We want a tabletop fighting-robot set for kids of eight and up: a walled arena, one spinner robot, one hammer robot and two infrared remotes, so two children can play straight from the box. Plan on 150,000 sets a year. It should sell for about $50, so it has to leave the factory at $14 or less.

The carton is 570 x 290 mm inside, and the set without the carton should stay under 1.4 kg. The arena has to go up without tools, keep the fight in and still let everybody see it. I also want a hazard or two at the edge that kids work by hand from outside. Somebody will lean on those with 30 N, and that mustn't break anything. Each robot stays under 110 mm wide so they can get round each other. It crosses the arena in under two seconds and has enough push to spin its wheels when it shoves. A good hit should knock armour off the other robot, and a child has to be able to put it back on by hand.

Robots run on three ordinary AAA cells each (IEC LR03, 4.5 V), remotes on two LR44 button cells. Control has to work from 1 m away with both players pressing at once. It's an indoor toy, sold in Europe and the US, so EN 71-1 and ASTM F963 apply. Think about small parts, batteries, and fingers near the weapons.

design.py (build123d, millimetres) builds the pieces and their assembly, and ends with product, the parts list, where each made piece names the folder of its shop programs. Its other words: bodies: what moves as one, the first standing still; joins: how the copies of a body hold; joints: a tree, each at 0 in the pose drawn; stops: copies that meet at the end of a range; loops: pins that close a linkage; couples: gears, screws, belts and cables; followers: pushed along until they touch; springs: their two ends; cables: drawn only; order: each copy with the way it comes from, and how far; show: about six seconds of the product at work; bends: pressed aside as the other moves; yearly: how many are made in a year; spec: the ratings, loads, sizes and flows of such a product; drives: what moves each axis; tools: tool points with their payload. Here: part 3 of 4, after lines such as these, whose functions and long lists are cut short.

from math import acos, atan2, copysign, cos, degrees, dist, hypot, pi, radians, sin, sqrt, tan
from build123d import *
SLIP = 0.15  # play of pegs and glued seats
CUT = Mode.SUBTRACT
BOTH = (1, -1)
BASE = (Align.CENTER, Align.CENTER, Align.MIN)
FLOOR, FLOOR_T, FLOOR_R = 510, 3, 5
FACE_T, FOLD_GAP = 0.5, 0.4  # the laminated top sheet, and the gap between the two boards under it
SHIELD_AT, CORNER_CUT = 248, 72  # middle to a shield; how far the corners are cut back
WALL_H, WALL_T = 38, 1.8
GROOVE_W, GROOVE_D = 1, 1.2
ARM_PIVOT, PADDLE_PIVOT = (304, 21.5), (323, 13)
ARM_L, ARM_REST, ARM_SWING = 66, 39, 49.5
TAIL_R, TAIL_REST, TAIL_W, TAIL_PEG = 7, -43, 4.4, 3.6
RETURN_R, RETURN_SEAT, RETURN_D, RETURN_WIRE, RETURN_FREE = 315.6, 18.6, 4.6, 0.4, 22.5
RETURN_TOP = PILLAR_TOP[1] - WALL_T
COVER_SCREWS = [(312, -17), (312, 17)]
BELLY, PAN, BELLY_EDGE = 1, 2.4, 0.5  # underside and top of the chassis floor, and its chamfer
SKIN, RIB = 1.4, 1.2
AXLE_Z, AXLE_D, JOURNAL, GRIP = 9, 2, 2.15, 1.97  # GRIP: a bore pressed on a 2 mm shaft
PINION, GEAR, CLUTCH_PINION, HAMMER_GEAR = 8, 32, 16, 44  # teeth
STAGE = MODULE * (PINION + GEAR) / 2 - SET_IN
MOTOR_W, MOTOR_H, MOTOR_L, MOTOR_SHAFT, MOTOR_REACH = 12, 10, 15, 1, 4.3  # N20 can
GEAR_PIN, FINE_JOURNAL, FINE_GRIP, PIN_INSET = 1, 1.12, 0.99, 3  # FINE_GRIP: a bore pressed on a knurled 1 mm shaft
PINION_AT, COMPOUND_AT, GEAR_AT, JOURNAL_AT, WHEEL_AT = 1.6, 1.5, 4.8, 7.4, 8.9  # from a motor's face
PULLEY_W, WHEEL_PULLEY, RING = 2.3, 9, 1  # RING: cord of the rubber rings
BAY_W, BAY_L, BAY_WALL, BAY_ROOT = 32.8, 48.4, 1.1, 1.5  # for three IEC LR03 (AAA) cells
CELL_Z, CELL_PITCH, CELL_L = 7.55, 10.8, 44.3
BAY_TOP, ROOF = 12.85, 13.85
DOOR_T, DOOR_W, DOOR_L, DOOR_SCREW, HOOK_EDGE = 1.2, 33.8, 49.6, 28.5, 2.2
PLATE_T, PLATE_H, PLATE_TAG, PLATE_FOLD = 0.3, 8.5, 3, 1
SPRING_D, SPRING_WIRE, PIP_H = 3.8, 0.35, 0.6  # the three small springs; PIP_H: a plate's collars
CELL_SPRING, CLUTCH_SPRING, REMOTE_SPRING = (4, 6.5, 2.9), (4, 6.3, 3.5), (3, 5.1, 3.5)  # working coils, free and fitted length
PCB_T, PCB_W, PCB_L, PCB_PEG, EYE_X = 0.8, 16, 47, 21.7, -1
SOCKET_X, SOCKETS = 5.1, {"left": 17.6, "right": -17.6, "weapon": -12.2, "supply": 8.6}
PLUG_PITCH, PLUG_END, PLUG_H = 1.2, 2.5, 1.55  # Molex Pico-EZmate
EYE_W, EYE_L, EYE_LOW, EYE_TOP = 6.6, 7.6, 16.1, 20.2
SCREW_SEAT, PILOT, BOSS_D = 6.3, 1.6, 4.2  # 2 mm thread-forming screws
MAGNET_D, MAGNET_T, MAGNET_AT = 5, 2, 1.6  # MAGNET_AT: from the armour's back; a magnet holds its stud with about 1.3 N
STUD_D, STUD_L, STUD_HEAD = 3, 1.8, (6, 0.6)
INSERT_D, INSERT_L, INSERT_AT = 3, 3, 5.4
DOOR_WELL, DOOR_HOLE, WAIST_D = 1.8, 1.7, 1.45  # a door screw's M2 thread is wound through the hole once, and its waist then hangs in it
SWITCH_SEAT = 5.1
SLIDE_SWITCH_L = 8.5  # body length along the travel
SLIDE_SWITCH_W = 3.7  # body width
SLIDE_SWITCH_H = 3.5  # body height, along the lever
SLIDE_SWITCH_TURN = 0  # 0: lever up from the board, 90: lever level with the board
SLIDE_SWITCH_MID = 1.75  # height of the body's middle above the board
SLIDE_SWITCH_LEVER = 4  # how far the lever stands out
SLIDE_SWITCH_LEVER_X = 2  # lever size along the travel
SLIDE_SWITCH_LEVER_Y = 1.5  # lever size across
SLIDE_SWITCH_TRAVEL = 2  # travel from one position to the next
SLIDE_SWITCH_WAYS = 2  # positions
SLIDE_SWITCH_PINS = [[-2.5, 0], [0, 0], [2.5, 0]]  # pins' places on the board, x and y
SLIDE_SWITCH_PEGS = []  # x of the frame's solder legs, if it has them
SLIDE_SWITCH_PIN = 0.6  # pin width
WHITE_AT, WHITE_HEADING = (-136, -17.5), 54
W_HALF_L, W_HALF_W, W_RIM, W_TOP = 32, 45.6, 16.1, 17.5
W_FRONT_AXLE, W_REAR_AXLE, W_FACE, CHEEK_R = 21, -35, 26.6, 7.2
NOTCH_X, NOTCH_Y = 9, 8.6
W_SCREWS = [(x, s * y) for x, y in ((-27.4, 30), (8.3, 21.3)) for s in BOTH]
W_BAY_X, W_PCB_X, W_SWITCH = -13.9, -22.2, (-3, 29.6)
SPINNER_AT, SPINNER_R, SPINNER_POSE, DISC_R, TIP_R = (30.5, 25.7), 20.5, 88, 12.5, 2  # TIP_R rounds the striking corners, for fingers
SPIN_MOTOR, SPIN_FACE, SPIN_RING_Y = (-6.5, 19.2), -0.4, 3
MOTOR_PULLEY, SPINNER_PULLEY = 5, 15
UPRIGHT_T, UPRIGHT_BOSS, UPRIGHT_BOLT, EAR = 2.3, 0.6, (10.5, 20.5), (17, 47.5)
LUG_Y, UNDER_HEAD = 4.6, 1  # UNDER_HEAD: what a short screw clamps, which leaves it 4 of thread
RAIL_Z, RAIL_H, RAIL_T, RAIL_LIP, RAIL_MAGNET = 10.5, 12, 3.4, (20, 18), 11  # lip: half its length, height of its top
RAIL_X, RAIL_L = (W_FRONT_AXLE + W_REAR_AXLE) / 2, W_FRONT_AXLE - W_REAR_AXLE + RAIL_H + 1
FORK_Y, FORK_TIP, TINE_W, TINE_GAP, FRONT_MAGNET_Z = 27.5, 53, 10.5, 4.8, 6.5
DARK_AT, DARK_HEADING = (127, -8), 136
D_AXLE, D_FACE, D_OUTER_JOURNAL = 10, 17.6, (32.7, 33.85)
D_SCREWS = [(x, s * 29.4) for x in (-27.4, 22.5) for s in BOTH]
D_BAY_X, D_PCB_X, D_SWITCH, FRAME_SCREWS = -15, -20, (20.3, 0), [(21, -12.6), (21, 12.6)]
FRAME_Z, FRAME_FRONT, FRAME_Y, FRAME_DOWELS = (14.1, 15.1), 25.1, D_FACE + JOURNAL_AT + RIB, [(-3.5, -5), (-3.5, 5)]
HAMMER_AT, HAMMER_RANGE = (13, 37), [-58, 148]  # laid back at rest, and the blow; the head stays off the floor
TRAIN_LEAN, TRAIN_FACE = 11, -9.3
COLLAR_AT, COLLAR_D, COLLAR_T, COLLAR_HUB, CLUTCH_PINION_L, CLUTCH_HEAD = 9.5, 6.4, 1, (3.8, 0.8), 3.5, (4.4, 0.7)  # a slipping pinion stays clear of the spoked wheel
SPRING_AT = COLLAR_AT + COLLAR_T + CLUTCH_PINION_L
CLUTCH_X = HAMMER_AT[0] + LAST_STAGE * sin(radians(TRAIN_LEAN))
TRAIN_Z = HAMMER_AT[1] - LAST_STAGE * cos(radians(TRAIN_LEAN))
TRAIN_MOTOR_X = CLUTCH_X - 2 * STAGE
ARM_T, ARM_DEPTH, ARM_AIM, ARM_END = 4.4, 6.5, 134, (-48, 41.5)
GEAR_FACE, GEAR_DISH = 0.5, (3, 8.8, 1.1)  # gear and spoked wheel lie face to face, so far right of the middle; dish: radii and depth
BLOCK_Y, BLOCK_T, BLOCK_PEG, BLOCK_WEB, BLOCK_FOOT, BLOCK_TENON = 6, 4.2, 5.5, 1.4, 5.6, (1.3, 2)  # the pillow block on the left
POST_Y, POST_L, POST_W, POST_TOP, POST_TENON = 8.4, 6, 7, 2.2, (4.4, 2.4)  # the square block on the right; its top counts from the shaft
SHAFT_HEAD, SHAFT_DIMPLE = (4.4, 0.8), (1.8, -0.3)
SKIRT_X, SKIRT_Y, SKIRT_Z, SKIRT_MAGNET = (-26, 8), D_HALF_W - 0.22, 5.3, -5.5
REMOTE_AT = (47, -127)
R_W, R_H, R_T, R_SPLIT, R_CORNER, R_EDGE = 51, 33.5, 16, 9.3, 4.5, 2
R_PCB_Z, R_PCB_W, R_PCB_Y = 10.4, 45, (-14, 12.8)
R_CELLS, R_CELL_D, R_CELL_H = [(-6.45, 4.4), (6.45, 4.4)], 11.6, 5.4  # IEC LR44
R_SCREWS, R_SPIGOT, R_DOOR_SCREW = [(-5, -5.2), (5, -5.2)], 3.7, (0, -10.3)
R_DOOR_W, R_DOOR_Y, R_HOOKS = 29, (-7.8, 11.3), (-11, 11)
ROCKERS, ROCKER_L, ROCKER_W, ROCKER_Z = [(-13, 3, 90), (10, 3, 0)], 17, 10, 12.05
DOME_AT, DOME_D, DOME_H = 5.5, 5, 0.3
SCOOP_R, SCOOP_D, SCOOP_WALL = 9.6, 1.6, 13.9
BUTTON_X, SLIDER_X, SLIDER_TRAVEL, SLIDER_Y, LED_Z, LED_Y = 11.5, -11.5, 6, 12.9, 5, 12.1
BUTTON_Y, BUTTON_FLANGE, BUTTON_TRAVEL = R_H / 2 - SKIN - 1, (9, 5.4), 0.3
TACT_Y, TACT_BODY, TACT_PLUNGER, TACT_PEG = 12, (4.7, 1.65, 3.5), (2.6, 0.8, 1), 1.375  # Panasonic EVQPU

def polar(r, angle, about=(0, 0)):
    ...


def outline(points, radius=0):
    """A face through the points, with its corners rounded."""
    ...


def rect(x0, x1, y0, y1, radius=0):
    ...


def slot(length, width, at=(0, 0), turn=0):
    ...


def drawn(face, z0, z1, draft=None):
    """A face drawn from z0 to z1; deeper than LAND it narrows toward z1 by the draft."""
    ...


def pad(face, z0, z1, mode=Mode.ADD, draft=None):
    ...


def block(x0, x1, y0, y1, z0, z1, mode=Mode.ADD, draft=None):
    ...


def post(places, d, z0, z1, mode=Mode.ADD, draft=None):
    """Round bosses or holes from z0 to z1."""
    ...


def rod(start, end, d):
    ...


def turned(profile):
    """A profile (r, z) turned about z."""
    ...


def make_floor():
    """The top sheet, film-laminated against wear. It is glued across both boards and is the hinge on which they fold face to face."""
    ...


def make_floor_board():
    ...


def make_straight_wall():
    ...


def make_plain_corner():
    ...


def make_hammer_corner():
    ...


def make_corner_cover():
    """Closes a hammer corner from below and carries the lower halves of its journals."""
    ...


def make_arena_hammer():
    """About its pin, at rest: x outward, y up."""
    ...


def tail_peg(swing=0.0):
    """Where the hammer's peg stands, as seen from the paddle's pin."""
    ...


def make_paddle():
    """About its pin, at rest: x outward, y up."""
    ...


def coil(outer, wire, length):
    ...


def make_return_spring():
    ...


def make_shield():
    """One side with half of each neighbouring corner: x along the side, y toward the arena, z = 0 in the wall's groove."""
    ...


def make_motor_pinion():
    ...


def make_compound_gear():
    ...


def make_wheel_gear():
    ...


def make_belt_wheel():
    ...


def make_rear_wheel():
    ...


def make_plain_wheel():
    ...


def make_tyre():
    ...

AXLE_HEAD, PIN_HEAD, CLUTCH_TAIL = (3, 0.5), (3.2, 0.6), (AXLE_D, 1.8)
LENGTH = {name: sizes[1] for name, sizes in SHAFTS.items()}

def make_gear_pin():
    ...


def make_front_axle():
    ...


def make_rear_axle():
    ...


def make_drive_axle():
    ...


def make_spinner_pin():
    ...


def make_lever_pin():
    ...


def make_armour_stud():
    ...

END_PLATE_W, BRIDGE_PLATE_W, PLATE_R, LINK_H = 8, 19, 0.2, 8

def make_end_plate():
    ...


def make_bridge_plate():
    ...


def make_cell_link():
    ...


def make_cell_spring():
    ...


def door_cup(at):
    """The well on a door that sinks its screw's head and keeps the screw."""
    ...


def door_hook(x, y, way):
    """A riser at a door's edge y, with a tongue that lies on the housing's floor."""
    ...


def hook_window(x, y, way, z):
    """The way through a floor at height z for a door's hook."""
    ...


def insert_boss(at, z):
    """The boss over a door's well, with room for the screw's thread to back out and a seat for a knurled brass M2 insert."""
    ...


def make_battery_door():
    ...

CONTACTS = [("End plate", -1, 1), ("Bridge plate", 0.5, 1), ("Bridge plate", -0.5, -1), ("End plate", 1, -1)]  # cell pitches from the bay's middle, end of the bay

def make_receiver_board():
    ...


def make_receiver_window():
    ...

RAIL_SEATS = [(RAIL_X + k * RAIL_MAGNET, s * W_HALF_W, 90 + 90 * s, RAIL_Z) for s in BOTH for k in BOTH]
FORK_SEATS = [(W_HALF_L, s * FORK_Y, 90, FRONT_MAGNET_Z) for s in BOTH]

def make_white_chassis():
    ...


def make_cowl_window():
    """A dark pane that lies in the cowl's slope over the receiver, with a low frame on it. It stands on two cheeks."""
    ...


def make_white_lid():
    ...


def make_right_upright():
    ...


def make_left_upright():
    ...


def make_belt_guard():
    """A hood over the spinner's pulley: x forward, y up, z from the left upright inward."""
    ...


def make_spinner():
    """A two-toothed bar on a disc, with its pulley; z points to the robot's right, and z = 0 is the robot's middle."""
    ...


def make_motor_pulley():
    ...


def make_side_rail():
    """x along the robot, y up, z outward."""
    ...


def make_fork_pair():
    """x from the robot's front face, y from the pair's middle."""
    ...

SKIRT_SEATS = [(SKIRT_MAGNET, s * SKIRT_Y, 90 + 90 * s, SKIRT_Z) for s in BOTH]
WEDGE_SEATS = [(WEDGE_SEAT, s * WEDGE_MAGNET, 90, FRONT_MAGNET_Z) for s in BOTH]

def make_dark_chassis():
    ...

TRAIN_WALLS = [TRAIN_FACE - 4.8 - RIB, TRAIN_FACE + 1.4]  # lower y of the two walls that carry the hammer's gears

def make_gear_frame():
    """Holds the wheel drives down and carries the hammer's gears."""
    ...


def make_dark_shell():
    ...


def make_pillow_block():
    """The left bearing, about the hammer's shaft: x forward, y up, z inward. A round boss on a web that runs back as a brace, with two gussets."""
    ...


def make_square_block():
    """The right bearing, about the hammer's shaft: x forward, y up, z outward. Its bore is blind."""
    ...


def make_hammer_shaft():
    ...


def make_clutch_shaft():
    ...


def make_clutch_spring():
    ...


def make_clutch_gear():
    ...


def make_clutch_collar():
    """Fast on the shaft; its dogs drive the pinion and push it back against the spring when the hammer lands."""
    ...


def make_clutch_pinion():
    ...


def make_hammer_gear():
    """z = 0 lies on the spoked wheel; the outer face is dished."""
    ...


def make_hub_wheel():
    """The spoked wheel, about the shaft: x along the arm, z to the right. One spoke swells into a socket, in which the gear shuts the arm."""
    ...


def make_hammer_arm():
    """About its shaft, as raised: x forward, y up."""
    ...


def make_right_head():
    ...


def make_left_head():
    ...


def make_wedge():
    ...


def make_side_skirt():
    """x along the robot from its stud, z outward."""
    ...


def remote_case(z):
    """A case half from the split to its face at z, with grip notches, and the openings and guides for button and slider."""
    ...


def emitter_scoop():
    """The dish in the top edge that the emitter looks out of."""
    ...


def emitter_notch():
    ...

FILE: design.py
def make_remote_back():
    (y0, y1), x = R_DOOR_Y, R_DOOR_W / 2 + 0.15
    cell_y = R_CELLS[0][1]
    with BuildPart() as back:
        add(remote_case(0))
        block(-5.8, 5.8, SCOOP_WALL, R_H / 2 - 1, SKIN, R_SPLIT)
        add(emitter_scoop(), mode=CUT)
        block(-x - 1.1, x + 1.1, y0 - 1.25, y1 + 0.5, SKIN, 2.7, draft=1)
        post(R_CELLS, R_CELL_D + 2.7, 2.7, 5.7, draft=1)
        post(R_SCREWS, 6.4, 2.7, R_PCB_Z)
        insert_boss(R_DOOR_SCREW, 0)
        pad(rect(-x, x, y0 - 0.15, y1 + 0.15, 1.15), 0, DOOR_T, CUT)
        block(-3.45, 3.45, R_DOOR_SCREW[1], y0, 0, DOOR_T, CUT)
        block(-BRIDGE_PLATE_W / 2 - 0.3, BRIDGE_PLATE_W / 2 + 0.3, cell_y - LINK_H / 2 - 0.3, cell_y + LINK_H / 2 + 0.3, 0, 1.65, CUT)
        post(R_CELLS, R_CELL_D + 0.35, 0, 6, CUT)
        post(R_SCREWS, 4.3, 0, R_PCB_Z - UNDER_HEAD, CUT)
        post(R_SCREWS, 2.2, R_PCB_Z - UNDER_HEAD, R_PCB_Z, CUT)
        for hook in R_HOOKS:
            hook_window(hook, y1, 1, 0)
        add(emitter_notch(), mode=CUT)
        post([(s * 20, y) for s in BOTH for y in (-9, 8)], 2.4, SKIN, R_PCB_Z)
    return back.part


def make_remote_front():
    inner, board = R_T - SKIN, R_PCB_Z + PCB_T
    with BuildPart() as front:
        add(remote_case(R_T))
        post(R_SCREWS, BOSS_D + 0.2, inner, board)
        post(R_SCREWS, R_SPIGOT, board, R_PCB_Z)  # locates the board
        post(R_SCREWS, PILOT + 0.1, R_PCB_Z, inner + 0.3, CUT)
        for x, y, turn in ROCKERS:
            place = Pos(x, y) * Rot(0, 0, turn)
            add(place * drawn(slot(ROCKER_L + 3, ROCKER_W + 3), R_T, R_T + 0.6))  # bezel
            for s in BOTH:  # forks for the trunnions
                add(place * drawn(rect(-2.2, 2.2, s * (ROCKER_W / 2 + 0.3), s * (ROCKER_W / 2 + 1.6)), inner, board))
            add([place * rod((0, -7, ROCKER_Z), (0, 7, ROCKER_Z), 1.8), place * drawn(rect(-0.9, 0.9, -7, 7), ROCKER_Z, board)], mode=CUT)
            add(place * drawn(slot(ROCKER_L + 0.7, ROCKER_W + 0.5), inner, R_T + 0.6), mode=CUT)
        block(-1.6, 1.6, SCOOP_WALL, R_H / 2 - 0.1, inner, LED_Z + 1.7)  # tongue over the emitter
        add(emitter_scoop(), mode=CUT)
        block(-6, 6, -13, -9, R_T, R_T - 0.35, CUT)
        with Locations(*[(s * (9 + 3 * k), -11.8, R_T) for k in range(4) for s in BOTH]):  # thumb ribs
            Box(1.4, 6, 0.5, align=BASE)
    return front.part


def make_remote_door():
    (y0, y1), x = R_DOOR_Y, R_DOOR_W / 2
    with BuildPart() as door:
        pad(rect(-x, x, y0, y1, 1), 0, DOOR_T)
        block(-3.3, 3.3, R_DOOR_SCREW[1], y0 + 1, 0, DOOR_T)
        door_cup(R_DOOR_SCREW)
        for hook in R_HOOKS:
            door_hook(hook, y1, 1)
        pad(slot(20, 6, (-7.7, 3), 118), 0, 0.15, CUT)  # thumb recess
    return door.part


def make_rocker():
    """About its trunnions, which lie along y."""
    top, dome = R_T + 1.6 - ROCKER_Z, R_PCB_Z + PCB_T + DOME_H - ROCKER_Z
    with BuildPart() as rocker:
        pad(slot(ROCKER_L, ROCKER_W), 0, top)
        fillet(rocker.edges().group_by(Axis.Z)[-1], 0.8)
        pad(slot(ROCKER_L - 2.4, ROCKER_W - 2.4), 0, top - SKIN, CUT)
        block(-0.6, 0.6, -3.5, 3.5, top, top - 0.3, CUT)
        post([(s * DOME_AT, 0) for s in BOTH], 1.8, top - SKIN, dome)
        for s in BOTH:
            add(rod((0, s * (ROCKER_W / 2 - 1.1), 0), (0, s * (ROCKER_W / 2 + 1.5), 0), 1.6))
    return rocker.part


def make_weapon_button():
    length, width = BUTTON_FLANGE
    with BuildPart() as button:
        pad(rect(-length / 2, length / 2, -width / 2, width / 2, 0.5), 0, 1)  # runs between the case's wall and its stops
        pad(slot(6, 4), 1, 4.1)
        chamfer(button.edges().group_by(Axis.Z)[-1], 0.4)
        block(-1.3, 1.3, -0.75, 0.75, 0, TACT_Y + TACT_PLUNGER[2] - BUTTON_Y)  # bears on the switch's plunger
    return button.part


def make_channel_slider():
    """About the face of its switch, z outward."""
    with BuildPart() as slider:
        block(-2.5, 2.5, -1.8, 1.8, 0.3, 2.3)
        block(-1.3, 1.3, -0.85, 0.85, 2.3, 5)
        chamfer(slider.edges().group_by(Axis.Z)[-1], 0.3)
        block(-0.98, 0.98, -0.58, 0.58, 0.3, 1.5, CUT)  # pressed on the switch's lever
    return slider.part


def make_remote_spring():
    return coil(SPRING_D, SPRING_WIRE, REMOTE_SPRING[2])


def remote_board_outline():
    x, (y0, y1) = R_PCB_W / 2, R_PCB_Y
    right = [(x - 3, y0), (x, y0 + 3), (x, y1 - 2), (x - 2, y1)]
    return right + [(-u, v) for u, v in right[::-1]]


LED_LEGS = [(s * 1.27, LED_Y - 0.9) for s in BOTH]
TACT_AT = (BUTTON_X, TACT_Y - TACT_BODY[2] / 2)
TACT_HOLES = [(BUTTON_X, TACT_AT[1] + s * TACT_PEG) for s in BOTH]


def make_remote_board():
    with BuildPart() as board:
        pad(outline(remote_board_outline()), 0, PCB_T)
        post(R_SCREWS, R_SPIGOT + SLIP, 0, PCB_T, CUT)
        post(LED_LEGS, 0.9, 0, PCB_T, CUT)
        post(TACT_HOLES, 0.75, 0, PCB_T, CUT)
    return board.part


# ---------------------------------------------------------------- bought parts

def make_motor_can():
    """N20 motor: its face on z = 0, the shaft toward +z."""
    with BuildPart() as can:
        with BuildSketch():
            Circle(MOTOR_W / 2)
            Rectangle(MOTOR_W + 1, MOTOR_H, mode=Mode.INTERSECT)
        extrude(amount=-MOTOR_L)
        post([(0, 0)], 4, 0, 1)
        post([(0, 0)], 5, -MOTOR_L, -MOTOR_L - 0.8)
        with Locations((-4, 0, -MOTOR_L - 0.7), (4, 0, -MOTOR_L - 0.7)):
            Box(0.3, 1.4, 1.4)  # terminals
        post([(0, 0)], MOTOR_SHAFT + 0.06, 1, -MOTOR_L, CUT, draft=0)
    return can.part


def make_motor_rotor():
    with BuildPart() as rotor:  # the shaft alone, without its knurl
        post([(0, 0)], MOTOR_SHAFT, 0.1 - MOTOR_L, MOTOR_REACH, draft=0)
    return rotor.part


def rubber_ring(d1, d2, apart):
    """A round ring stretched over pulleys of pitch diameters d1 at the origin and d2 at x = apart."""
    a = degrees(acos((d1 - d2) / 2 / apart))
    near, far = ([polar(d / 2, t, (x, 0)) for t in turns] for d, x, turns in ((d1, 0, (a, 180, -a)), (d2, apart, (-a, 0, a))))
    path = Wire([Edge.make_three_point_arc(*near), Edge.make_line(near[2], far[0]), Edge.make_three_point_arc(*far), Edge.make_line(far[2], near[0])])
    with BuildPart() as ring:
        with BuildSketch(Plane(path @ 0, z_dir=path % 0)):
            Circle(RING / 2)
        sweep(path=path)
    return ring.part

def make_wheel_ring():
    return rubber_ring(WHEEL_PULLEY, WHEEL_PULLEY, W_FRONT_AXLE - W_REAR_AXLE)


def make_spinner_ring():
    return rubber_ring(MOTOR_PULLEY, SPINNER_PULLEY, dist(SPIN_MOTOR, SPINNER_AT))


def make_aaa_cell():
    with BuildPart() as cell:
        add(turned([(0, 0), (4.75, 0), (5.15, 0.5), (5.15, 42.6), (4.75, 43.1), (1.85, 43.1), (1.85, CELL_L), (0, CELL_L)]))
    return cell.part


def make_button_cell():
    with BuildPart() as cell:
        add(turned([(0, 0), (R_CELL_D / 2, 0), (R_CELL_D / 2, R_CELL_H - 0.6), (4.6, R_CELL_H - 0.4), (4.4, R_CELL_H), (0, R_CELL_H)]))
    return cell.part


def make_magnet():
    with BuildPart() as magnet:
        Cylinder(MAGNET_D / 2, MAGNET_T, align=BASE)
        chamfer(magnet.edges().filter_by(GeomType.CIRCLE), 0.15)
    return magnet.part


def pan_screw(length, head, tip):
    with BuildPart() as screw:
        add(turned([(0, -length), (tip[0], -length), (1, tip[1] - length), (1, 0), (head / 2, 0), (head / 2, 0.9), (1.3, 1.6), (0, 1.6)]))
        for turn in (0, 90):
            with Locations((0, 0, 1.6)):
                Box(2, 0.5, 1.8, rotation=(0, 0, turn), mode=CUT)
    return screw.part


def make_long_screw():
    return pan_screw(6, 3.8, (0.2, 1.6))


def make_short_screw():
    return pan_screw(5, 3.8, (0.2, 1.6))


def make_door_screw():
    """Captive: waisted between its head and a short thread."""
    waist = INSERT_AT - DOOR_WELL
    with BuildPart() as screw:
        add(pan_screw(6, 4, (0.75, 0.25)))
        add(turned([(WAIST_D / 2, 0), (1.1, 0), (1.1, -waist), (WAIST_D / 2, -waist)]), mode=CUT)
    return screw.part


def make_door_insert():
    with BuildPart() as insert:
        with BuildSketch():
            Circle(INSERT_D / 2)
            Circle(1, mode=CUT)
        extrude(amount=-INSERT_L)
    return insert.part


def switch_body(length, width, height, opening):
    """A switch whose working face lies on z = 0, its body below."""
    with BuildPart() as body:
        block(-length / 2, length / 2, -width / 2, width / 2, 0, -height, draft=0)
        block(-opening[0] / 2, opening[0] / 2, -opening[1] / 2, opening[1] / 2, 0, -opening[2], CUT)
    return body.part


def switch_lever(length, width, z0, z1):
    with BuildPart() as lever:
        block(-length / 2, length / 2, -width / 2, width / 2, z0, z1, draft=0)
    return lever.part


def make_slide_switch_body():
    run = SLIDE_SWITCH_TRAVEL * (SLIDE_SWITCH_WAYS - 1)
    with BuildPart() as body:
        with Locations(Location((0, 0, SLIDE_SWITCH_MID), (SLIDE_SWITCH_TURN, 0, 0))):
            Box(SLIDE_SWITCH_L - 0.4, SLIDE_SWITCH_W - 0.4, SLIDE_SWITCH_H)  # base
            with Locations((0, 0, 0.4)):
                Box(SLIDE_SWITCH_L, SLIDE_SWITCH_W, SLIDE_SWITCH_H - 0.8)  # steel frame folded round it
            with Locations((0, 0, SLIDE_SWITCH_H / 2)):
                Box(SLIDE_SWITCH_LEVER_X + run + 0.2, SLIDE_SWITCH_LEVER_Y + 0.2, 2, mode=Mode.SUBTRACT)
        with Locations(*[(x, y, -1.2) for x, y in SLIDE_SWITCH_PINS]):
            Box(SLIDE_SWITCH_PIN, 0.4, 4)
        for x in SLIDE_SWITCH_PEGS:
            with Locations((x, 0, -1)):
                Box(0.3, 1.1, 4)
    return body.part


def make_slide_switch_lever():
    with BuildPart() as lever:  # drawn at the -x end of its travel
        with Locations(Location((-SLIDE_SWITCH_TRAVEL * (SLIDE_SWITCH_WAYS - 1) / 2, 0, SLIDE_SWITCH_MID), (SLIDE_SWITCH_TURN, 0, 0))):
            with Locations((0, 0, SLIDE_SWITCH_H / 2 - 0.95)):
                Box(SLIDE_SWITCH_LEVER_X, SLIDE_SWITCH_LEVER_Y, SLIDE_SWITCH_LEVER + 0.95, align=(Align.CENTER, Align.CENTER, Align.MIN))
    return lever.part


def make_channel_switch():
    return switch_body(12, 2 * (R_PCB_Z - R_SPLIT), 3.5, (2 + SLIDER_TRAVEL, 1.3, 1))


def make_channel_lever():
    return switch_lever(2, 1.2, -0.95, 1.5)


def make_weapon_switch():
    """Its side toward the board is -y."""
    length, width, height = TACT_BODY
    with BuildPart() as switch:
        add(switch_body(length, width, height, (TACT_PLUNGER[0] + 0.1, TACT_PLUNGER[1] + 0.1, 1 + BUTTON_TRAVEL)))
        for s in BOTH:
            add(rod((0, -width / 2, s * TACT_PEG - height / 2), (0, -width / 2 - 0.5, s * TACT_PEG - height / 2), 0.65))
            for z in (0.85 - height / 2, -0.85 - height / 2):
                block(s * length / 2, s * 3.2, -width / 2, 0.15 - width / 2, z - 0.3, z + 0.3)  # terminals
    return switch.part


def make_weapon_plunger():
    return switch_lever(*TACT_PLUNGER[:2], -1, TACT_PLUNGER[2])


def plug_plan(ways, grip=0.0):
    """A plug's plan, with its key on one side; its leads leave toward +x."""
    y = ways * PLUG_PITCH / 2 + 0.3 + grip
    return outline([(-1.4, -y), (PLUG_END, -y), (PLUG_END, y), (0.4, y), (0.4, y + 0.3), (-0.6, y + 0.3), (-0.6, y), (-1.4, y)])


def socket(ways):
    y = ways * PLUG_PITCH / 2 + 0.9
    with BuildPart() as part:
        block(-2, PLUG_END, -y, y, 0, PLUG_H - 0.1)
        pad(plug_plan(ways), 0.25, PLUG_H, CUT)
    return part.part


def plug(ways):
    with BuildPart() as part:
        pad(plug_plan(ways, 0.015), 0.25, PLUG_H)
    return part.part


def make_motor_socket():
    return socket(2)


def make_motor_plug():
    return plug(2)


def make_supply_socket():
    return socket(4)


def make_supply_plug():
    return plug(4)


def make_snap_dome():
    r = DOME_D / 2
    with BuildPart() as dome:
        add(turned([(r, 0), (r, 0.08), (1, DOME_H), (0, DOME_H), (0, DOME_H - 0.08), (1, DOME_H - 0.08), (r - 0.4, 0)]))
    return dome.part


def make_emitter():
    """A 3 mm lamp along y, its legs bent toward the board."""
    with BuildPart() as led:
        add(rod((0, LED_Y, LED_Z), (0, LED_Y + 1, LED_Z), 3.8))
        add(rod((0, LED_Y + 1, LED_Z), (0, LED_Y + 3.7, LED_Z), 3))
        with Locations((0, LED_Y + 3.7, LED_Z)):
            Sphere(1.5, rotation=(90, 0, 0))
        for x, y in LED_LEGS:
            block(x - 0.25, x + 0.25, y - 0.25, LED_Y, LED_Z - 0.25, LED_Z + 0.25)
            block(x - 0.25, x + 0.25, y - 0.25, y + 0.25, LED_Z, R_PCB_Z + PCB_T + 0.5, draft=0)
    return led.part


# ---------------------------------------------------------------- places

ARENA = Pos(0, 0, FLOOR_T)
SIDES = [ARENA * Rot(0, 0, 90 * k) for k in range(4)]
PLAIN_CORNERS, HAMMER_CORNERS = ([ARENA * Rot(0, 0, a) for a in turns] for turns in ((135, 315), (225, 45)))
WHITE = ARENA * Pos(*WHITE_AT) * Rot(0, 0, WHITE_HEADING)
DARK = ARENA * Pos(*DARK_AT) * Rot(0, 0, DARK_HEADING)
ROBOTS = [WHITE, DARK]
BAYS = [WHITE * Pos(W_BAY_X, 0), DARK * Pos(D_BAY_X, 0)]
REMOTES = [ARENA * Plane((s * REMOTE_AT[0], REMOTE_AT[1], R_H / 2), (-1, 0, 0), (0, 1, 0)).location for s in (-1, 1)]
FLIP, LEFT, RIGHT = Rot(180, 0, 0), Rot(-90, 0, 0), Rot(90, 0, 0)  # LEFT and RIGHT lay a piece's z along +y and -y


def sideways(frame, x, y, z, side=-1):
    return frame * Pos(x, y, z) * (LEFT if side > 0 else RIGHT)


# Each wheel drive from its motor's face, z outward, with the place of its compound gear: white left and right, dark left and right.
DRIVES = [(sideways(robot, x, s * face, AXLE_Z, s), way * STAGE) for robot, x, face, way in ((WHITE, W_FRONT_AXLE, W_FACE, -1), (DARK, D_AXLE, D_FACE, 1)) for s in BOTH]
FACES = [face for face, _ in DRIVES]
REARS = [sideways(WHITE, W_REAR_AXLE, s * W_FACE, AXLE_Z, s) for s in BOTH]
TRAIN = sideways(DARK, TRAIN_MOTOR_X, TRAIN_FACE, TRAIN_Z)
SPIN = sideways(WHITE, SPIN_MOTOR[0], SPIN_FACE, SPIN_MOTOR[1], 1)
MOTORS = [*FACES, TRAIN * Rot(0, 0, 90), SPIN]
COMPOUNDS = [face * Pos(x, 0, COMPOUND_AT) for face, x in DRIVES] + [sideways(DARK, CLUTCH_X - STAGE, TRAIN_FACE - 4.5, TRAIN_Z, 1)]
CLUTCH = sideways(DARK, CLUTCH_X, TRAIN_WALLS[0] + 0.1, TRAIN_Z, 1)
HAMMER = sideways(DARK, HAMMER_AT[0], 0, HAMMER_AT[1])
SPINNER = sideways(WHITE, SPINNER_AT[0], 0, SPINNER_AT[1])
UPRIGHT_Y = NOTCH_Y + 0.1
RING_AIM = degrees(atan2(SPINNER_AT[1] - SPIN_MOTOR[1], SPINNER_AT[0] - SPIN_MOTOR[0]))
CELL_END = BAY_L / 2 - PLATE_T
CELL_WAYS = [(-1, 1), (0, -1), (1, 1)]  # row, and the side of its plus pole
POWER = [WHITE * Pos(*W_SWITCH, SWITCH_SEAT + SLIDE_SWITCH_H) * FLIP, DARK * Pos(*D_SWITCH, SWITCH_SEAT + SLIDE_SWITCH_H) * Rot(0, 0, 90) * FLIP]
BOARDS = [WHITE * Pos(W_PCB_X, 0, ROOF), DARK * Pos(D_PCB_X, 0, ROOF)]
DOOR_LOCKS = [bay * Pos(0, DOOR_SCREW, BELLY) for bay in BAYS] + [remote * Pos(*R_DOOR_SCREW) for remote in REMOTES]
RAILS = [WHITE * Pos(RAIL_X, s * W_HALF_W, RAIL_Z) * Rot(0, 0, 90 + 90 * s) * RIGHT for s in BOTH]
SKIRTS = [sideways(DARK, SKIRT_MAGNET, s * SKIRT_Y, SKIRT_Z, s) for s in BOTH]
# Each magnet: its robot, the armour that it holds, and the place of that armour's back, z outward.
MAGNETS = [(name, armour, robot * Pos(x, y, z) * Rot(0, 0, turn) * RIGHT) for name, robot, seats, armours in (
    ("white", WHITE, RAIL_SEATS + FORK_SEATS, ["Side rail-1"] * 2 + ["Side rail-2"] * 2 + ["Fork pair-1", "Fork pair-2"]),
    ("dark", DARK, SKIRT_SEATS + WEDGE_SEATS, ["Side skirt-1", "Side skirt-2"] + ["Wedge-1"] * 2)) for (x, y, turn, z), armour in zip(seats, armours)]
MOTOR_SOCKETS, SUPPLY_SOCKETS = ([board * Pos(SOCKET_X, SOCKETS[name], PCB_T) for board in BOARDS for name in names] for names in (("left", "right", "weapon"), ("supply",)))
ROCKER_PLACES = [remote * Pos(x, y, ROCKER_Z) * Rot(0, 0, turn) for remote in REMOTES for x, y, turn in ROCKERS]
BUTTONS, TACTS, SLIDERS = ([remote * Pos(*at) * LEFT for remote in REMOTES] for at in (
    (BUTTON_X, BUTTON_Y, R_SPLIT), (BUTTON_X, TACT_Y, R_PCB_Z - TACT_BODY[1] / 2), (SLIDER_X, SLIDER_Y, R_SPLIT)))
R_CELL_Z = DOOR_T + PLATE_T


def contact_places(kind):
    return [bay * Pos(k * CELL_PITCH, s * CELL_END, CELL_Z) * Rot(0, 0, 90 + 90 * s) * RIGHT for bay in BAYS for name, k, s in CONTACTS if name == kind]


def copies(places, piece):
    return [place * piece for place in places]


if __name__ == "__main__":
    assembly = Compound(children=[
        Pos(0, 0, FLOOR_T - FACE_T) * make_floor(),  # Floor-1
        *copies([Rot(0, 0, turn) for turn in (0, 180)], make_floor_board()),  # Floor board
        *copies(SIDES, make_straight_wall()),  # Straight wall
        *copies(PLAIN_CORNERS, make_plain_corner()),  # Plain corner
        *copies(HAMMER_CORNERS, make_hammer_corner()),  # Hammer corner
        *copies(HAMMER_CORNERS, make_corner_cover()),  # Corner cover
        *copies([sideways(corner, ARM_PIVOT[0], 0, ARM_PIVOT[1]) for corner in HAMMER_CORNERS], make_arena_hammer()),  # Arena hammer
        *copies([sideways(corner, PADDLE_PIVOT[0], 0, PADDLE_PIVOT[1]) for corner in HAMMER_CORNERS], make_paddle()),  # Paddle
        *copies([sideways(corner, r, 7, z) for r, z in (ARM_PIVOT, PADDLE_PIVOT) for corner in HAMMER_CORNERS], make_lever_pin()),  # Lever pin
        *copies([corner * Pos(RETURN_R, 0, RETURN_SEAT) for corner in HAMMER_CORNERS], make_return_spring()),  # Return spring
        *copies([side * Pos(SHIELD_AT, 0, WALL_H - GROOVE_D) * Rot(0, 0, 90) for side in SIDES], make_shield()),  # Shield

        WHITE * make_white_chassis(),  # White chassis-1
        WHITE * make_white_lid(),  # White lid-1
        WHITE * make_cowl_window(),  # Cowl window-1
        sideways(WHITE, 0, -UPRIGHT_Y, 0) * make_right_upright(),  # Right upright-1
        sideways(WHITE, 0, UPRIGHT_Y, 0) * make_left_upright(),  # Left upright-1
        sideways(WHITE, 0, UPRIGHT_Y, 0) * make_belt_guard(),  # Belt guard-1
        SPINNER * Rot(0, 0, SPINNER_POSE) * make_spinner(),  # Spinner-1
        SPINNER * Pos(0, 0, UPRIGHT_Y + UPRIGHT_T + UPRIGHT_BOSS + PIN_HEAD[1] - LENGTH["spinner_pin"]) * make_spinner_pin(),  # Spinner pin-1
        SPIN * Pos(0, 0, PINION_AT) * make_motor_pulley(),  # Motor pulley-1
        sideways(WHITE, SPIN_MOTOR[0], SPIN_RING_Y, SPIN_MOTOR[1]) * Rot(0, 0, RING_AIM) * make_spinner_ring(),  # Spinner ring-1
        *copies([rear * Pos(0, 0, WHEEL_AT + 1.4) for rear in REARS], make_wheel_ring()),  # Wheel ring
        *copies([face * Pos(0, 0, GEAR_AT + LENGTH["front_axle"]) * FLIP for face in FACES[:2]], make_front_axle()),  # Front axle
        *copies([rear * Pos(0, 0, W_HALF_W - W_FACE - 0.05 + PIN_HEAD[1] - LENGTH["rear_axle"]) for rear in REARS], make_rear_axle()),  # Rear axle
        *copies([face * Pos(0, 0, WHEEL_AT) for face in FACES[:2]], make_belt_wheel()),  # Belt wheel
        *copies([rear * Pos(0, 0, WHEEL_AT) for rear in REARS], make_rear_wheel()),  # Rear wheel
        *copies(RAILS, make_side_rail()),  # Side rail
        *copies([WHITE * Pos(W_HALF_L, s * FORK_Y) for s in BOTH], make_fork_pair()),  # Fork pair

        DARK * make_dark_chassis(),  # Dark chassis-1
        DARK * make_gear_frame(),  # Gear frame-1
        DARK * make_dark_shell(),  # Dark shell-1
        DARK * Pos(D_PCB_X + EYE_X, 0, EYE_LOW) * make_receiver_window(),  # Receiver window-1
        HAMMER * Pos(0, 0, -BLOCK_Y - BLOCK_T / 2) * make_pillow_block(),  # Pillow block-1
        HAMMER * Pos(0, 0, POST_Y + POST_L / 2) * make_square_block(),  # Square block-1
        HAMMER * Pos(0, 0, LENGTH["hammer_shaft"] - SHAFT_HEAD[1] - BLOCK_Y - BLOCK_T - 0.2) * FLIP * make_hammer_shaft(),  # Hammer shaft-1
        HAMMER * make_hammer_arm(),  # Hammer arm-1
        HAMMER * make_right_head(),  # Right head half-1
        HAMMER * make_left_head(),  # Left head half-1
        HAMMER * Pos(0, 0, GEAR_FACE) * make_hammer_gear(),  # Hammer gear-1
        HAMMER * Rot(0, 0, ARM_AIM) * make_hub_wheel(),  # Hub wheel-1
        CLUTCH * make_clutch_shaft(),  # Clutch shaft-1
        CLUTCH * Pos(0, 0, 4.5) * make_clutch_gear(),  # Clutch gear-1
        CLUTCH * Pos(0, 0, COLLAR_AT) * make_clutch_collar(),  # Clutch collar-1
        CLUTCH * Pos(0, 0, SPRING_AT) * FLIP * make_clutch_pinion(),  # Clutch pinion-1
        CLUTCH * Pos(0, 0, SPRING_AT) * make_clutch_spring(),  # Clutch spring-1
        *copies([face * Pos(0, 0, GEAR_AT + LENGTH["drive_axle"]) * FLIP for face in FACES[2:]], make_drive_axle()),  # Drive axle
        *copies([face * Pos(0, 0, WHEEL_AT) for face in FACES[2:]], make_plain_wheel()),  # Plain wheel
        DARK * make_wedge(),  # Wedge-1
        *copies(SKIRTS, make_side_skirt()),  # Side skirt

        *copies(MOTORS, make_motor_can()),  # Motor can
        *copies(MOTORS, make_motor_rotor()),  # Motor rotor
        *copies([face * Pos(0, 0, PINION_AT) for face in [*FACES, TRAIN]], make_motor_pinion()),  # Motor pinion
        *copies(COMPOUNDS, make_compound_gear()),  # Compound gear
        *copies([place * Pos(0, 0, -PIN_INSET) for place in COMPOUNDS], make_gear_pin()),  # Gear pin
        *copies([face * Pos(0, 0, GEAR_AT) for face in FACES], make_wheel_gear()),  # Wheel gear
        *copies([face * Pos(0, 0, WHEEL_AT + PULLEY_W * (k not in (2, 3))) for k, face in enumerate(FACES + REARS)], make_tyre()),  # Tyre
        *copies([bay * Pos(0, 0, BELLY) for bay in BAYS], make_battery_door()),  # Battery door
        *copies([sideways(bay, k * CELL_PITCH, s * (CELL_END - PIP_H - CELL_L), CELL_Z, s) for bay in BAYS for k, s in CELL_WAYS], make_aaa_cell()),  # AAA cell
        *copies(contact_places("End plate"), make_end_plate()),  # End plate
        *copies(contact_places("Bridge plate"), make_bridge_plate()),  # Bridge plate
        *copies([sideways(bay, k * CELL_PITCH, -s * CELL_END, CELL_Z, s) for bay in BAYS for k, s in CELL_WAYS], make_cell_spring()),  # Cell spring
        *copies(BOARDS, make_receiver_board()),  # Receiver board
        *copies(POWER, make_slide_switch_body()),  # Power switch
        *copies(POWER, make_slide_switch_lever()),  # Power lever
        *copies(MOTOR_SOCKETS, make_motor_socket()),  # Motor socket
        *copies(MOTOR_SOCKETS, make_motor_plug()),  # Motor plug
        *copies(SUPPLY_SOCKETS, make_supply_socket()),  # Supply socket
        *copies(SUPPLY_SOCKETS, make_supply_plug()),  # Supply plug
        *copies([place * Pos(0, 0, -MAGNET_AT - MAGNET_T) for _, _, place in MAGNETS], make_magnet()),  # Magnet
        *copies([place * Pos(0, 0, STUD_L) * FLIP for _, _, place in MAGNETS], make_armour_stud()),  # Armour stud

        *copies(REMOTES, make_remote_back()),  # Remote back
        *copies(REMOTES, make_remote_front()),  # Remote front
        *copies(REMOTES, make_remote_door()),  # Remote door
        *copies([remote * Pos(0, R_CELLS[0][1], DOOR_T) for remote in REMOTES], make_cell_link()),  # Cell link
        *copies([remote * Pos(0, 0, R_PCB_Z) for remote in REMOTES], make_remote_board()),  # Remote board
        *copies(ROCKER_PLACES, make_rocker()),  # Rocker
        *copies([rocker * Pos(s * DOME_AT, 0, R_PCB_Z + PCB_T - ROCKER_Z) for rocker in ROCKER_PLACES for s in BOTH], make_snap_dome()),  # Snap dome
        *copies(TACTS, make_weapon_switch()),  # Weapon switch
        *copies(TACTS, make_weapon_plunger()),  # Weapon plunger
        *copies(BUTTONS, make_weapon_button()),  # Weapon button
        *copies(SLIDERS, make_channel_switch()),  # Channel switch
        *copies([place * Pos(-SLIDER_TRAVEL / 2, 0) for place in SLIDERS], make_channel_lever()),  # Channel lever
        *copies([place * Pos(-SLIDER_TRAVEL / 2, 0) for place in SLIDERS], make_channel_slider()),  # Channel slider
        *copies([remote * Pos(*at, R_CELL_Z + R_CELL_H) for remote in REMOTES for at in R_CELLS], make_remote_spring()),  # Remote spring
        *copies(REMOTES, make_emitter()),  # Emitter
        *copies([remote * Pos(*at, R_CELL_Z + R_CELL_H * k) * Rot(180 * k, 0, 0) for remote in REMOTES for k, at in enumerate(R_CELLS)], make_button_cell()),  # Button cell

        *copies([robot * Pos(*at, SCREW_SEAT) * FLIP for robot, places in zip(ROBOTS, (W_SCREWS, D_SCREWS)) for at in places] + [DARK * Pos(*at, FRAME_Z[1]) for at in FRAME_SCREWS] + [corner * Pos(*at, 2.5) * FLIP for corner in HAMMER_CORNERS for at in COVER_SCREWS], make_long_screw()),  # Long screw
        *copies([sideways(WHITE, UPRIGHT_BOLT[0], s * (UPRIGHT_Y + UNDER_HEAD), UPRIGHT_BOLT[1], s) for s in BOTH] + [remote * Pos(*at, R_PCB_Z - UNDER_HEAD) * FLIP for remote in REMOTES for at in R_SCREWS], make_short_screw()),  # Short screw
        *copies([lock * Pos(0, 0, DOOR_WELL) * FLIP for lock in DOOR_LOCKS], make_door_screw()),  # Door screw
        *copies([lock * Pos(0, 0, INSERT_AT + INSERT_L) for lock in DOOR_LOCKS], make_door_insert()),  # Door insert
    ])


# ---------------------------------------------------------------- product

def at(frame, point=(0, 0, 0)):
    return [round(v, 3) for v in (frame * Pos(*point)).position]


def toward(frame, way=(0, 0, 1)):
    return [round(v, 5) for v in ((frame * Pos(*way)).position - frame.position).normalized()]


def moves(frame, *steps):
    return [[round(hypot(*step) * v, 3) for v in toward(frame, step)] for step in steps]


def named(piece, *numbers):
    return [f"{piece}-{k}" for k in numbers]


def made(folder, material, finish, **more):
    return {"folder": folder, "material": material, "finish": finish, **more}


def bought(name, material, finish, grams, **more):
    return {"bought": name, "material": material, "finish": finish, "grams": grams, **more}


def hinge(name, on, frame, axis=(0, 0, 1), **more):
    return {"name": name, "type": "hinge", "on": on, "moves": name, "at": at(frame), "axis": toward(frame, axis), **more}


def slide(name, on, frame, axis, travel, **more):
    return {**hinge(name, on, frame, axis, **more), "type": "slide", "range": [0, travel]}


def put(names, frame=ARENA, way=(0, 0, 1), travel=30, **more):
    return {"put": [names] if isinstance(names, str) else names, "from": toward(frame, way), "travel": travel, **more}


def group(name, *steps):
    return {"group": name, "steps": [{"put": [step]} if isinstance(step, str) else step for step in steps]}


def lead(robot, colour, *points):
    """A lead of 28 AWG through points of a robot; it leaves its plug toward +x."""
    frame, last = {"white": WHITE, "dark": DARK}[robot], len(points) - 1
    ways = [Vector(1, 0, 0)] + [Vector(points[min(k + 1, last)]) - Vector(points[k - 1]) for k in range(1, last + 1)]
    return {"d": 0.7, "finish": f"{colour} plastic", "through": [[robot, at(frame, p), toward(frame, tuple(w))] for p, w in zip(points, ways)]}


CHARCOAL, SILVER, SNOW, GUNMETAL, BLACK, NAVY, SMOKE, IVORY = (f"{c} plastic" for c in ("#3c4246", "#a9abad", "#f2f2f2", "#77787a", "#232325", "#2b3566", "#757a78", "#ece8dc"))
POM, WIRE, STRIP = "acetal (POM)", "cold-heading steel C10C", "steel DC01"
MOTOR = "brushed DC motor N20, 4.5 V, 9000 rpm, 1.6 mN m and 0.7 A at stall, knurled 1 mm shaft, with suppression capacitor"
POWER_SWITCH, CHANNEL_SWITCH, WEAPON_SWITCH = "slide switch SPDT, 8.5 x 3.7, 2 mm travel, lever 4", "slide switch SP4T, side lever 1.5, surface mount, 0.1 A", "tactile switch 4.7 x 3.5, side push, with pegs, 2.2 N, 0.3 travel (Panasonic EVQPU)"
STALL, MOTOR_RPM, FED = 0.0016, 9000, 0.85  # FED: the share of the stall current that fuses and drivers let through
DRIVE_RATIO, SPIN_RATIO, HAMMER_RATIO = (GEAR / PINION) ** 2, SPINNER_PULLEY / MOTOR_PULLEY, (GEAR / PINION) ** 2 * HAMMER_GEAR / CLUTCH_PINION
CLUTCH_SLIP = 0.023  # N m at the hammer: the spring presses with 2.6 N on the dogs, and the stalled motor would give 0.039
SPIN_DUTY = 0.5  # the driver's cap on the spinner, for fingers

pieces = {
    "Floor": made("floor", "card", "#8d8d90 plastic"),
    "Floor board": made("floor_board", "card", "#8d8d90 card"),
    "Straight wall": made("straight_wall", "ABS", CHARCOAL),
    "Plain corner": made("plain_corner", "ABS", CHARCOAL),
    "Hammer corner": made("hammer_corner", "ABS", CHARCOAL),
    "Corner cover": made("corner_cover", "ABS", CHARCOAL),
    "Arena hammer": made("arena_hammer", "PC", SILVER),
    "Paddle": made("paddle", "PC", SILVER),
    "Lever pin": made("lever_pin", WIRE, "nickel"),
    "Return spring": made("return_spring", "spring steel", "steel"),
    "Shield": made("shield", "PET", "clear"),
    "White chassis": made("white_chassis", "ABS", SNOW),
    "White lid": made("white_lid", "ABS", SNOW),
    "Cowl window": made("cowl_window", "PC", "#4a464c plastic"),
    "Right upright": made("right_upright", "ABS", SNOW),
    "Left upright": made("left_upright", "ABS", SNOW),
    "Belt guard": made("belt_guard", "ABS", CHARCOAL),
    "Spinner": made("spinner", POM, NAVY),
    "Spinner pin": made("spinner_pin", WIRE, "nickel"),
    "Motor pulley": made("motor_pulley", POM, IVORY),
    "Front axle": made("front_axle", WIRE, "nickel"),
    "Rear axle": made("rear_axle", WIRE, "nickel"),
    "Belt wheel": made("belt_wheel", "ABS", BLACK),
    "Rear wheel": made("rear_wheel", POM, BLACK),
    "Side rail": made("side_rail", "ABS", SNOW),
    "Fork pair": made("fork_pair", "ABS", NAVY),
    "Dark chassis": made("dark_chassis", "ABS", GUNMETAL),
    "Gear frame": made("gear_frame", "ABS", BLACK),
    "Dark shell": made("dark_shell", "ABS", GUNMETAL),
    "Pillow block": made("pillow_block", "ABS", BLACK),
    "Square block": made("square_block", "ABS", GUNMETAL),
    "Hammer shaft": made("hammer_shaft", WIRE, "nickel"),
    "Hammer arm": made("hammer_arm", "ABS", "#d9dadc plastic"),
    "Right head half": made("right_head", "ABS", CHARCOAL),
    "Left head half": made("left_head", "ABS", CHARCOAL),
    "Hammer gear": made("hammer_gear", POM, SILVER),
    "Hub wheel": made("hub_wheel", "ABS", BLACK),
    "Clutch shaft": made("clutch_shaft", WIRE, "nickel"),
    "Clutch gear": made("clutch_gear", POM, IVORY),
    "Clutch collar": made("clutch_collar", POM, IVORY),
    "Clutch spring": made("clutch_spring", "spring steel", "steel"),
    "Clutch pinion": made("clutch_pinion", "PA6", IVORY),
    "Drive axle": made("drive_axle", WIRE, "nickel"),
    "Plain wheel": made("plain_wheel", "ABS", BLACK),
    "Wedge": made("wedge", "ABS", BLACK),
    "Side skirt": made("side_skirt", "ABS", GUNMETAL),
    "Armour stud": made("armour_stud", WIRE, "nickel"),
    "Motor pinion": made("motor_pinion", POM, IVORY),
    "Compound gear": made("compound_gear", "PA6", IVORY),
    "Gear pin": made("gear_pin", WIRE, "nickel"),
    "Wheel gear": made("wheel_gear", POM, IVORY),
    "Tyre": made("tyre", "rubber NR", "black rubber"),
    "Battery door": made("battery_door", "ABS", BLACK),
    "End plate": made("end_plate", STRIP, "nickel", set=True),
    "Bridge plate": made("bridge_plate", STRIP, "nickel", set=True),
    "Cell link": made("cell_link", STRIP, "nickel"),
    "Cell spring": made("cell_spring", "spring steel", "nickel"),
    "Receiver board": made("receiver_board", "FR4", "green"),
    "Receiver window": made("receiver_window", "PC", "#3a3438 plastic"),
    "Remote back": made("remote_back", "PC", SMOKE),
    "Remote front": made("remote_front", "PC", SMOKE),
    "Remote door": made("remote_door", "PC", SMOKE),
    "Remote board": made("remote_board", "FR4", "green"),
    "Rocker": made("rocker", "ABS", CHARCOAL),
    "Weapon button": made("weapon_button", "ABS", GUNMETAL),
    "Channel slider": made("channel_slider", "ABS", "#8a7458 plastic"),
    "Remote spring": made("remote_spring", "spring steel", "nickel"),
    "Motor can": bought(MOTOR, "steel", "zinc steel", 5.4),
    "Motor rotor": bought(MOTOR, "steel", "steel", 0.12),
    "Wheel ring": bought("round drive belt 1 mm, endless, 130 long", "rubber NBR", "black rubber", 0.13, flexible=True),
    "Spinner ring": bought("round drive belt 1 mm, endless, 98 long", "rubber NBR", "black rubber", 0.1, flexible=True),
    "Power switch": bought(POWER_SWITCH, "zinc steel", "zinc steel", 0.24),
    "Power lever": bought(POWER_SWITCH, "pom", "black plastic", 0.04),
    "Channel switch": bought(CHANNEL_SWITCH, "zinc steel", "zinc steel", 0.2),
    "Channel lever": bought(CHANNEL_SWITCH, "pom", "black plastic", 0.01),
    "Weapon switch": bought(WEAPON_SWITCH, "zinc steel", "zinc steel", 0.08),
    "Weapon plunger": bought(WEAPON_SWITCH, "pom", "black plastic", 0.02),
    "Motor socket": bought("wire-to-board socket, 2 ways at 1.2, keyed, 2.5 A (Molex 78171-0002)", "nylon", IVORY, 0.03),
    "Motor plug": bought("wire-to-board plug, 2 ways at 1.2, keyed, 2.5 A (Molex 78172-0002)", "nylon", BLACK, 0.02),
    "Supply socket": bought("wire-to-board socket, 4 ways at 1.2, keyed, 2.5 A (Molex 78171-0004)", "nylon", IVORY, 0.05),
    "Supply plug": bought("wire-to-board plug, 4 ways at 1.2, keyed, 2.5 A (Molex 78172-0004)", "nylon", BLACK, 0.04),
    "Snap dome": bought("snap dome switch 5 mm, 1.6 N, under adhesive film", "stainless steel", "steel", 0.01, flexible=True),
    "Emitter": bought("infrared LED 3 mm, 940 nm, 50 mA", "epoxy", "clear", 0.1),
    "Button cell": bought("alkaline button cell LR44, 1.5 V, 0.12 Ah", "steel", "nickel", 2),
    "AAA cell": {"bought": "CELL AAA", "grams": 11.5},
    "Magnet": {"bought": "MAGNET 5x2"},
    "Long screw": {"bought": "TAPPING 2x6"},
    "Short screw": {"bought": "TAPPING 2x5"},
    "Door screw": bought("captive pan head screw M2 x 6, waisted", "steel", "nickel", 0.2,
                         threads=[{"male": True, "d": 2, "pitch": 0.4, "from": [0, 0, DOOR_WELL - INSERT_AT], "to": [0, 0, -6]}]),
    "Door insert": {"bought": "INSERT M2x3"},
}

bodies, joins, joints, couples, followers, stops, loops, springs, bends, drives, order = {"arena": ["Floor-1"]}, [], [], [], [], [], [], [], [], [], []
DOWN, OUT = (0, 0, -1), (0, 0, 1)


def join(how, holder, *held):
    joins.extend([piece, holder, how] for piece in held)


def drive(joint, motor, ratio, efficiency, limit=1.0, duty=1.0):
    peak = min(FED * STALL * duty * ratio * efficiency, limit)
    drives.append({"joint": joint, "by": [f"Motor can-{motor}", f"Motor rotor-{motor}"], "rated": round(peak / 3, 4), "peak": round(peak, 4), "speed": round(MOTOR_RPM * duty * 6 / ratio)})

# The arena
join("glue", "Floor-1", *named("Floor board", 1, 2))
order += [{"put": named("Floor board", 1, 2)}, put("Floor-1")]
for k in range(1, 5):
    join("rests", "Floor-1", f"Straight wall-{k}")
    join("rests", f"Straight wall-{k}", f"Shield-{k}")
join("rests", "Floor-1", *named("Plain corner", 1, 2), *named("Hammer corner", 1, 2))
order.append(put(named("Plain corner", 1, 2), travel=45))
for k, corner in enumerate(HAMMER_CORNERS, 1):
    hammer, paddle, arm, lever, housing = f"arena hammer {k}", f"paddle {k}", f"Arena hammer-{k}", f"Paddle-{k}", f"Hammer corner-{k}"
    peg = polar(TAIL_R, TAIL_REST, ARM_PIVOT)
    bodies[hammer], bodies[paddle] = [arm, f"Lever pin-{k}"], [lever, f"Lever pin-{k + 2}"]
    join("press", arm, f"Lever pin-{k}")
    join("press", lever, f"Lever pin-{k + 2}")
    joints += [hinge(hammer, "arena", corner * Pos(ARM_PIVOT[0], 0, ARM_PIVOT[1]), (0, -1, 0), range=[0, ARM_SWING]),
               hinge(paddle, "arena", corner * Pos(PADDLE_PIVOT[0], 0, PADDLE_PIVOT[1]), (0, 1, 0))]
    # A finger works the paddle and the hammer follows; the range stands on the hammer
    loops.append({"between": [paddle, hammer], "type": "slot", "at": at(corner, (peg[0], -1.5, peg[1])), "axis": toward(corner, (0, 1, 0)), "along": toward(corner, (tail_peg()[0], 0, tail_peg()[1]))})
    stops += [{"joint": hammer, "at": 0, "between": [arm, housing]}, {"joint": hammer, "at": ARM_SWING, "between": [arm, "Floor-1"]}]
    springs.append({"copy": f"Return spring-{k}", "from": ["arena", at(corner, (RETURN_R, 0, RETURN_TOP))], "to": [paddle, at(corner, (RETURN_R, 0, RETURN_SEAT))]})
    order += [group(f"arm {k}", arm, put(f"Lever pin-{k}", corner, (0, 1, 0), 16)),
              group(f"lever {k}", lever, put(f"Lever pin-{k + 2}", corner, (0, 1, 0), 16)),
              group(f"levers {k}", f"@arm {k}", put(f"@lever {k}", corner, (0, -1, 0))),
              group(f"corner {k}", housing, put(f"Return spring-{k}", corner, DOWN, 40), put(f"@levers {k}", corner, DOWN, 85, path=moves(corner, (0, 0, -3.5), (2.7, 0, 0), (1.2, 0, -4.5), (0, 0, -80))), put(f"Corner cover-{k}", corner, DOWN),
                    put(named("Long screw", 9 + 2 * k, 10 + 2 * k), corner, DOWN, 12)),
              put(f"@corner {k}", travel=45)]
order.append(put(named("Straight wall", 1, 2, 3, 4), travel=45))

# What both robots have: bay, board, switch, magnets and two wheel drives
for k, (name, robot, chassis, cover, window) in enumerate((("white", WHITE, "White chassis-1", "White lid-1", "Cowl window-1"), ("dark", DARK, "Dark chassis-1", "Dark shell-1", "Receiver window-1")), 1):
    pair, three = (2 * k - 1, 2 * k), (3 * k - 2, 3 * k - 1, 3 * k)
    plates = named("End plate", *pair) + named("Bridge plate", *pair)
    bodies[name] = [chassis, cover, window, *plates, *named("AAA cell", *three), *named("Cell spring", *three), *named("Motor can", *pair), *named("Long screw", *range(4 * k - 3, 4 * k + 1)),
                    *(f"{piece}-{k}" for piece in ("Battery door", "Door screw", "Door insert", "Receiver board", "Power switch"))]
    bodies[f"{name} power"] = [f"Power lever-{k}"]
    join("stake", chassis, *plates)
    join("press", chassis, f"Door insert-{k}")  # sunk in hot
    join("glue", cover, window)
    for plate, spring in zip((plates[3], plates[2], plates[1]), three):
        join("crimp", plate, f"Cell spring-{spring}")
        order.append(group(f"contact {spring}", plate, put(f"Cell spring-{spring}", robot, (0, -1 if spring == three[1] else 1, 0), 5)))
    sockets, plugs = (named(f"Motor {half}", *three) + named(f"Supply {half}", k) for half in ("socket", "plug"))
    bodies[name] += sockets + plugs
    join("solder", f"Receiver board-{k}", *sockets)
    joins.extend([*mates, "press"] for mates in zip(plugs, sockets))
    order.append(group(f"receiver {k}", f"Receiver board-{k}", put(sockets, travel=5)))
    joints += [{**hinge(name, "arena", robot, (1, 0, 0)), "type": "turn-slide", "about": [0, 0, 1], "range": {"slide": [-30, 110], "turn": [-90, 90]}, "lifts_off": True},
               slide(f"{name} power", name, POWER[k - 1] * Pos(0, 0, SLIDE_SWITCH_MID), (1, 0, 0), SLIDE_SWITCH_TRAVEL)]
    for n, side in zip(pair, ("left", "right")):
        face, (wheel_name, gear, rotor) = FACES[n - 1], (f"{name} {side} {part}" for part in ("wheel", "gear", "motor"))
        axle, hub = (f"Front axle-{n}", f"Belt wheel-{n}") if k == 1 else (f"Drive axle-{n - 2}", f"Plain wheel-{n - 2}")
        bodies.update({wheel_name: [axle, hub, f"Tyre-{n}", f"Wheel gear-{n}"], gear: [f"Compound gear-{n}", f"Gear pin-{n}"], rotor: [f"Motor rotor-{n}", f"Motor pinion-{n}"]})
        join("press", axle, hub, f"Wheel gear-{n}")
        join("press", hub, f"Tyre-{n}")
        forward = (0, 0, 1 if side == "left" else -1)
        joints += [hinge(wheel_name, name, face * Pos(0, 0, WHEEL_AT + 4), forward), hinge(gear, name, COMPOUNDS[n - 1] * Pos(0, 0, 3), forward), hinge(rotor, name, face, forward)]
        couples += [{"follows": gear, "drive": wheel_name, "ratio": -GEAR / PINION, "between": [f"Compound gear-{n}", f"Wheel gear-{n}"]},
                    {"follows": rotor, "drive": gear, "ratio": -GEAR / PINION, "between": [f"Motor pinion-{n}", f"Compound gear-{n}"]}]
        drive(wheel_name, n, DRIVE_RATIO, 0.75)
        belted = [put(f"Wheel ring-{n}", face, DOWN, 8), put(f"@rear wheel {n}", face, OUT, 12)] if k == 1 else []  # looped on while both wheels are free
        if belted:
            order.append(group(f"rear wheel {n}", f"Rear wheel-{n}", put(f"Tyre-{n + 4}", face, OUT, 10)))
        order += [group(f"axle {n}", axle, put(f"Wheel gear-{n}", face, OUT, 16)),
                  group(f"wheel set {n}", hub, put(f"Tyre-{n}", face, OUT, 10), *belted, put(f"@axle {n}", face, DOWN, 16)),
                  group(f"motor {n}", {"put": [f"Motor can-{n}", f"Motor rotor-{n}"]}, put(f"Motor pinion-{n}", face, OUT, 6)),
                  group(f"compound {n}", f"Compound gear-{n}", put(f"Gear pin-{n}", face, OUT, 12)),
                  group(f"drive {n}", f"@motor {n}", put(f"@compound {n}", face, OUT, 12), put(f"@wheel set {n}", face, OUT, 12))]
for n in range(1, 6):
    join("press", f"Motor rotor-{n}", f"Motor pinion-{n}")
    join("press", f"Gear pin-{n}", f"Compound gear-{n}")
for n, (name, armour, _) in enumerate(MAGNETS, 1):  # the magnets are shut in the robots; what flies off holds only steel
    bodies[name] += [f"Magnet-{n}", f"Armour stud-{n}"]
    join("press", armour, f"Armour stud-{n}")
    join("magnet", f"Magnet-{n}", f"Armour stud-{n}")


def armour_steps(*names):
    """Each piece of armour gets its studs and is hung on."""
    steps = []
    for name in names:
        numbers = [n for n, (_, armour, _) in enumerate(MAGNETS, 1) if armour == name]
        place = MAGNETS[numbers[0] - 1][2]
        order.append(group(name.lower(), name, put(named("Armour stud", *numbers), place, DOWN, 25)))
        steps.append(put("@" + name.lower(), place, OUT))
    return steps


def chassis_steps(k, name, chassis):
    robot, pair, three = ROBOTS[k - 1], (2 * k - 1, 2 * k), (3 * k - 2, 3 * k - 1, 3 * k)
    magnets = [f"Magnet-{n}" for n, magnet in enumerate(MAGNETS, 1) if magnet[0] == name]
    return [chassis, put(f"Door insert-{k}"), put(f"End plate-{pair[0]}", robot, DOWN, 16), *(put(f"@contact {n}", robot, DOWN, 16) for n in three),
            put([f"Power switch-{k}", f"Power lever-{k}"]), put(magnets), *(put(f"@drive {n}") for n in pair), put(f"@receiver {k}")]


def door_step(name, frame, hook, way):
    """A door swings shut about its hook, which went in first."""
    return put(name, frame, travel=10, path=moves(frame, (0, 1.3 * way, -0.1), (0, 0, -12)),
               turn={"at": at(frame, hook), "axis": toward(frame, (-way, 0, 0)), "angle": 9})


def closing_steps(k, cover):
    robot, three = ROBOTS[k - 1], (3 * k - 2, 3 * k - 1, 3 * k)
    return [put(named("Motor plug", *three) + [f"Supply plug-{k}"], travel=5), put(cover),
            put(named("Long screw", *range(4 * k - 3, 4 * k + 1)), robot, DOWN, 15), put(named("AAA cell", *three), robot, DOWN, 15),
            door_step(f"Battery door-{k}", BAYS[k - 1], (0, -DOOR_L / 2 - HOOK_EDGE, PAN), 1), put(f"Door screw-{k}", robot, DOWN, 10)]


# The spinner robot
white_armour = named("Side rail", 1, 2) + named("Fork pair", 1, 2)
bodies["white"] += ["Right upright-1", "Left upright-1", "Belt guard-1", "Spinner pin-1", "Spinner ring-1", "Motor can-6", *named("Wheel ring", 1, 2), *named("Rear axle", 1, 2), *named("Short screw", 1, 2), *white_armour]
bodies.update({"spinner": ["Spinner-1"], "spinner motor": ["Motor rotor-6", "Motor pulley-1"]})
join("press", "Spinner pin-1", "Right upright-1", "Left upright-1")
join("glue", "Left upright-1", "Belt guard-1")
join("press", "Motor rotor-6", "Motor pulley-1")
joints += [hinge("spinner", "white", SPINNER), hinge("spinner motor", "white", SPIN, DOWN)]
couples.append({"follows": "spinner motor", "drive": "spinner", "between": ["Motor pulley-1", "Spinner-1"], "belt": "Spinner ring-1"})
drive("spinner", 6, SPIN_RATIO, 0.85, duty=SPIN_DUTY)
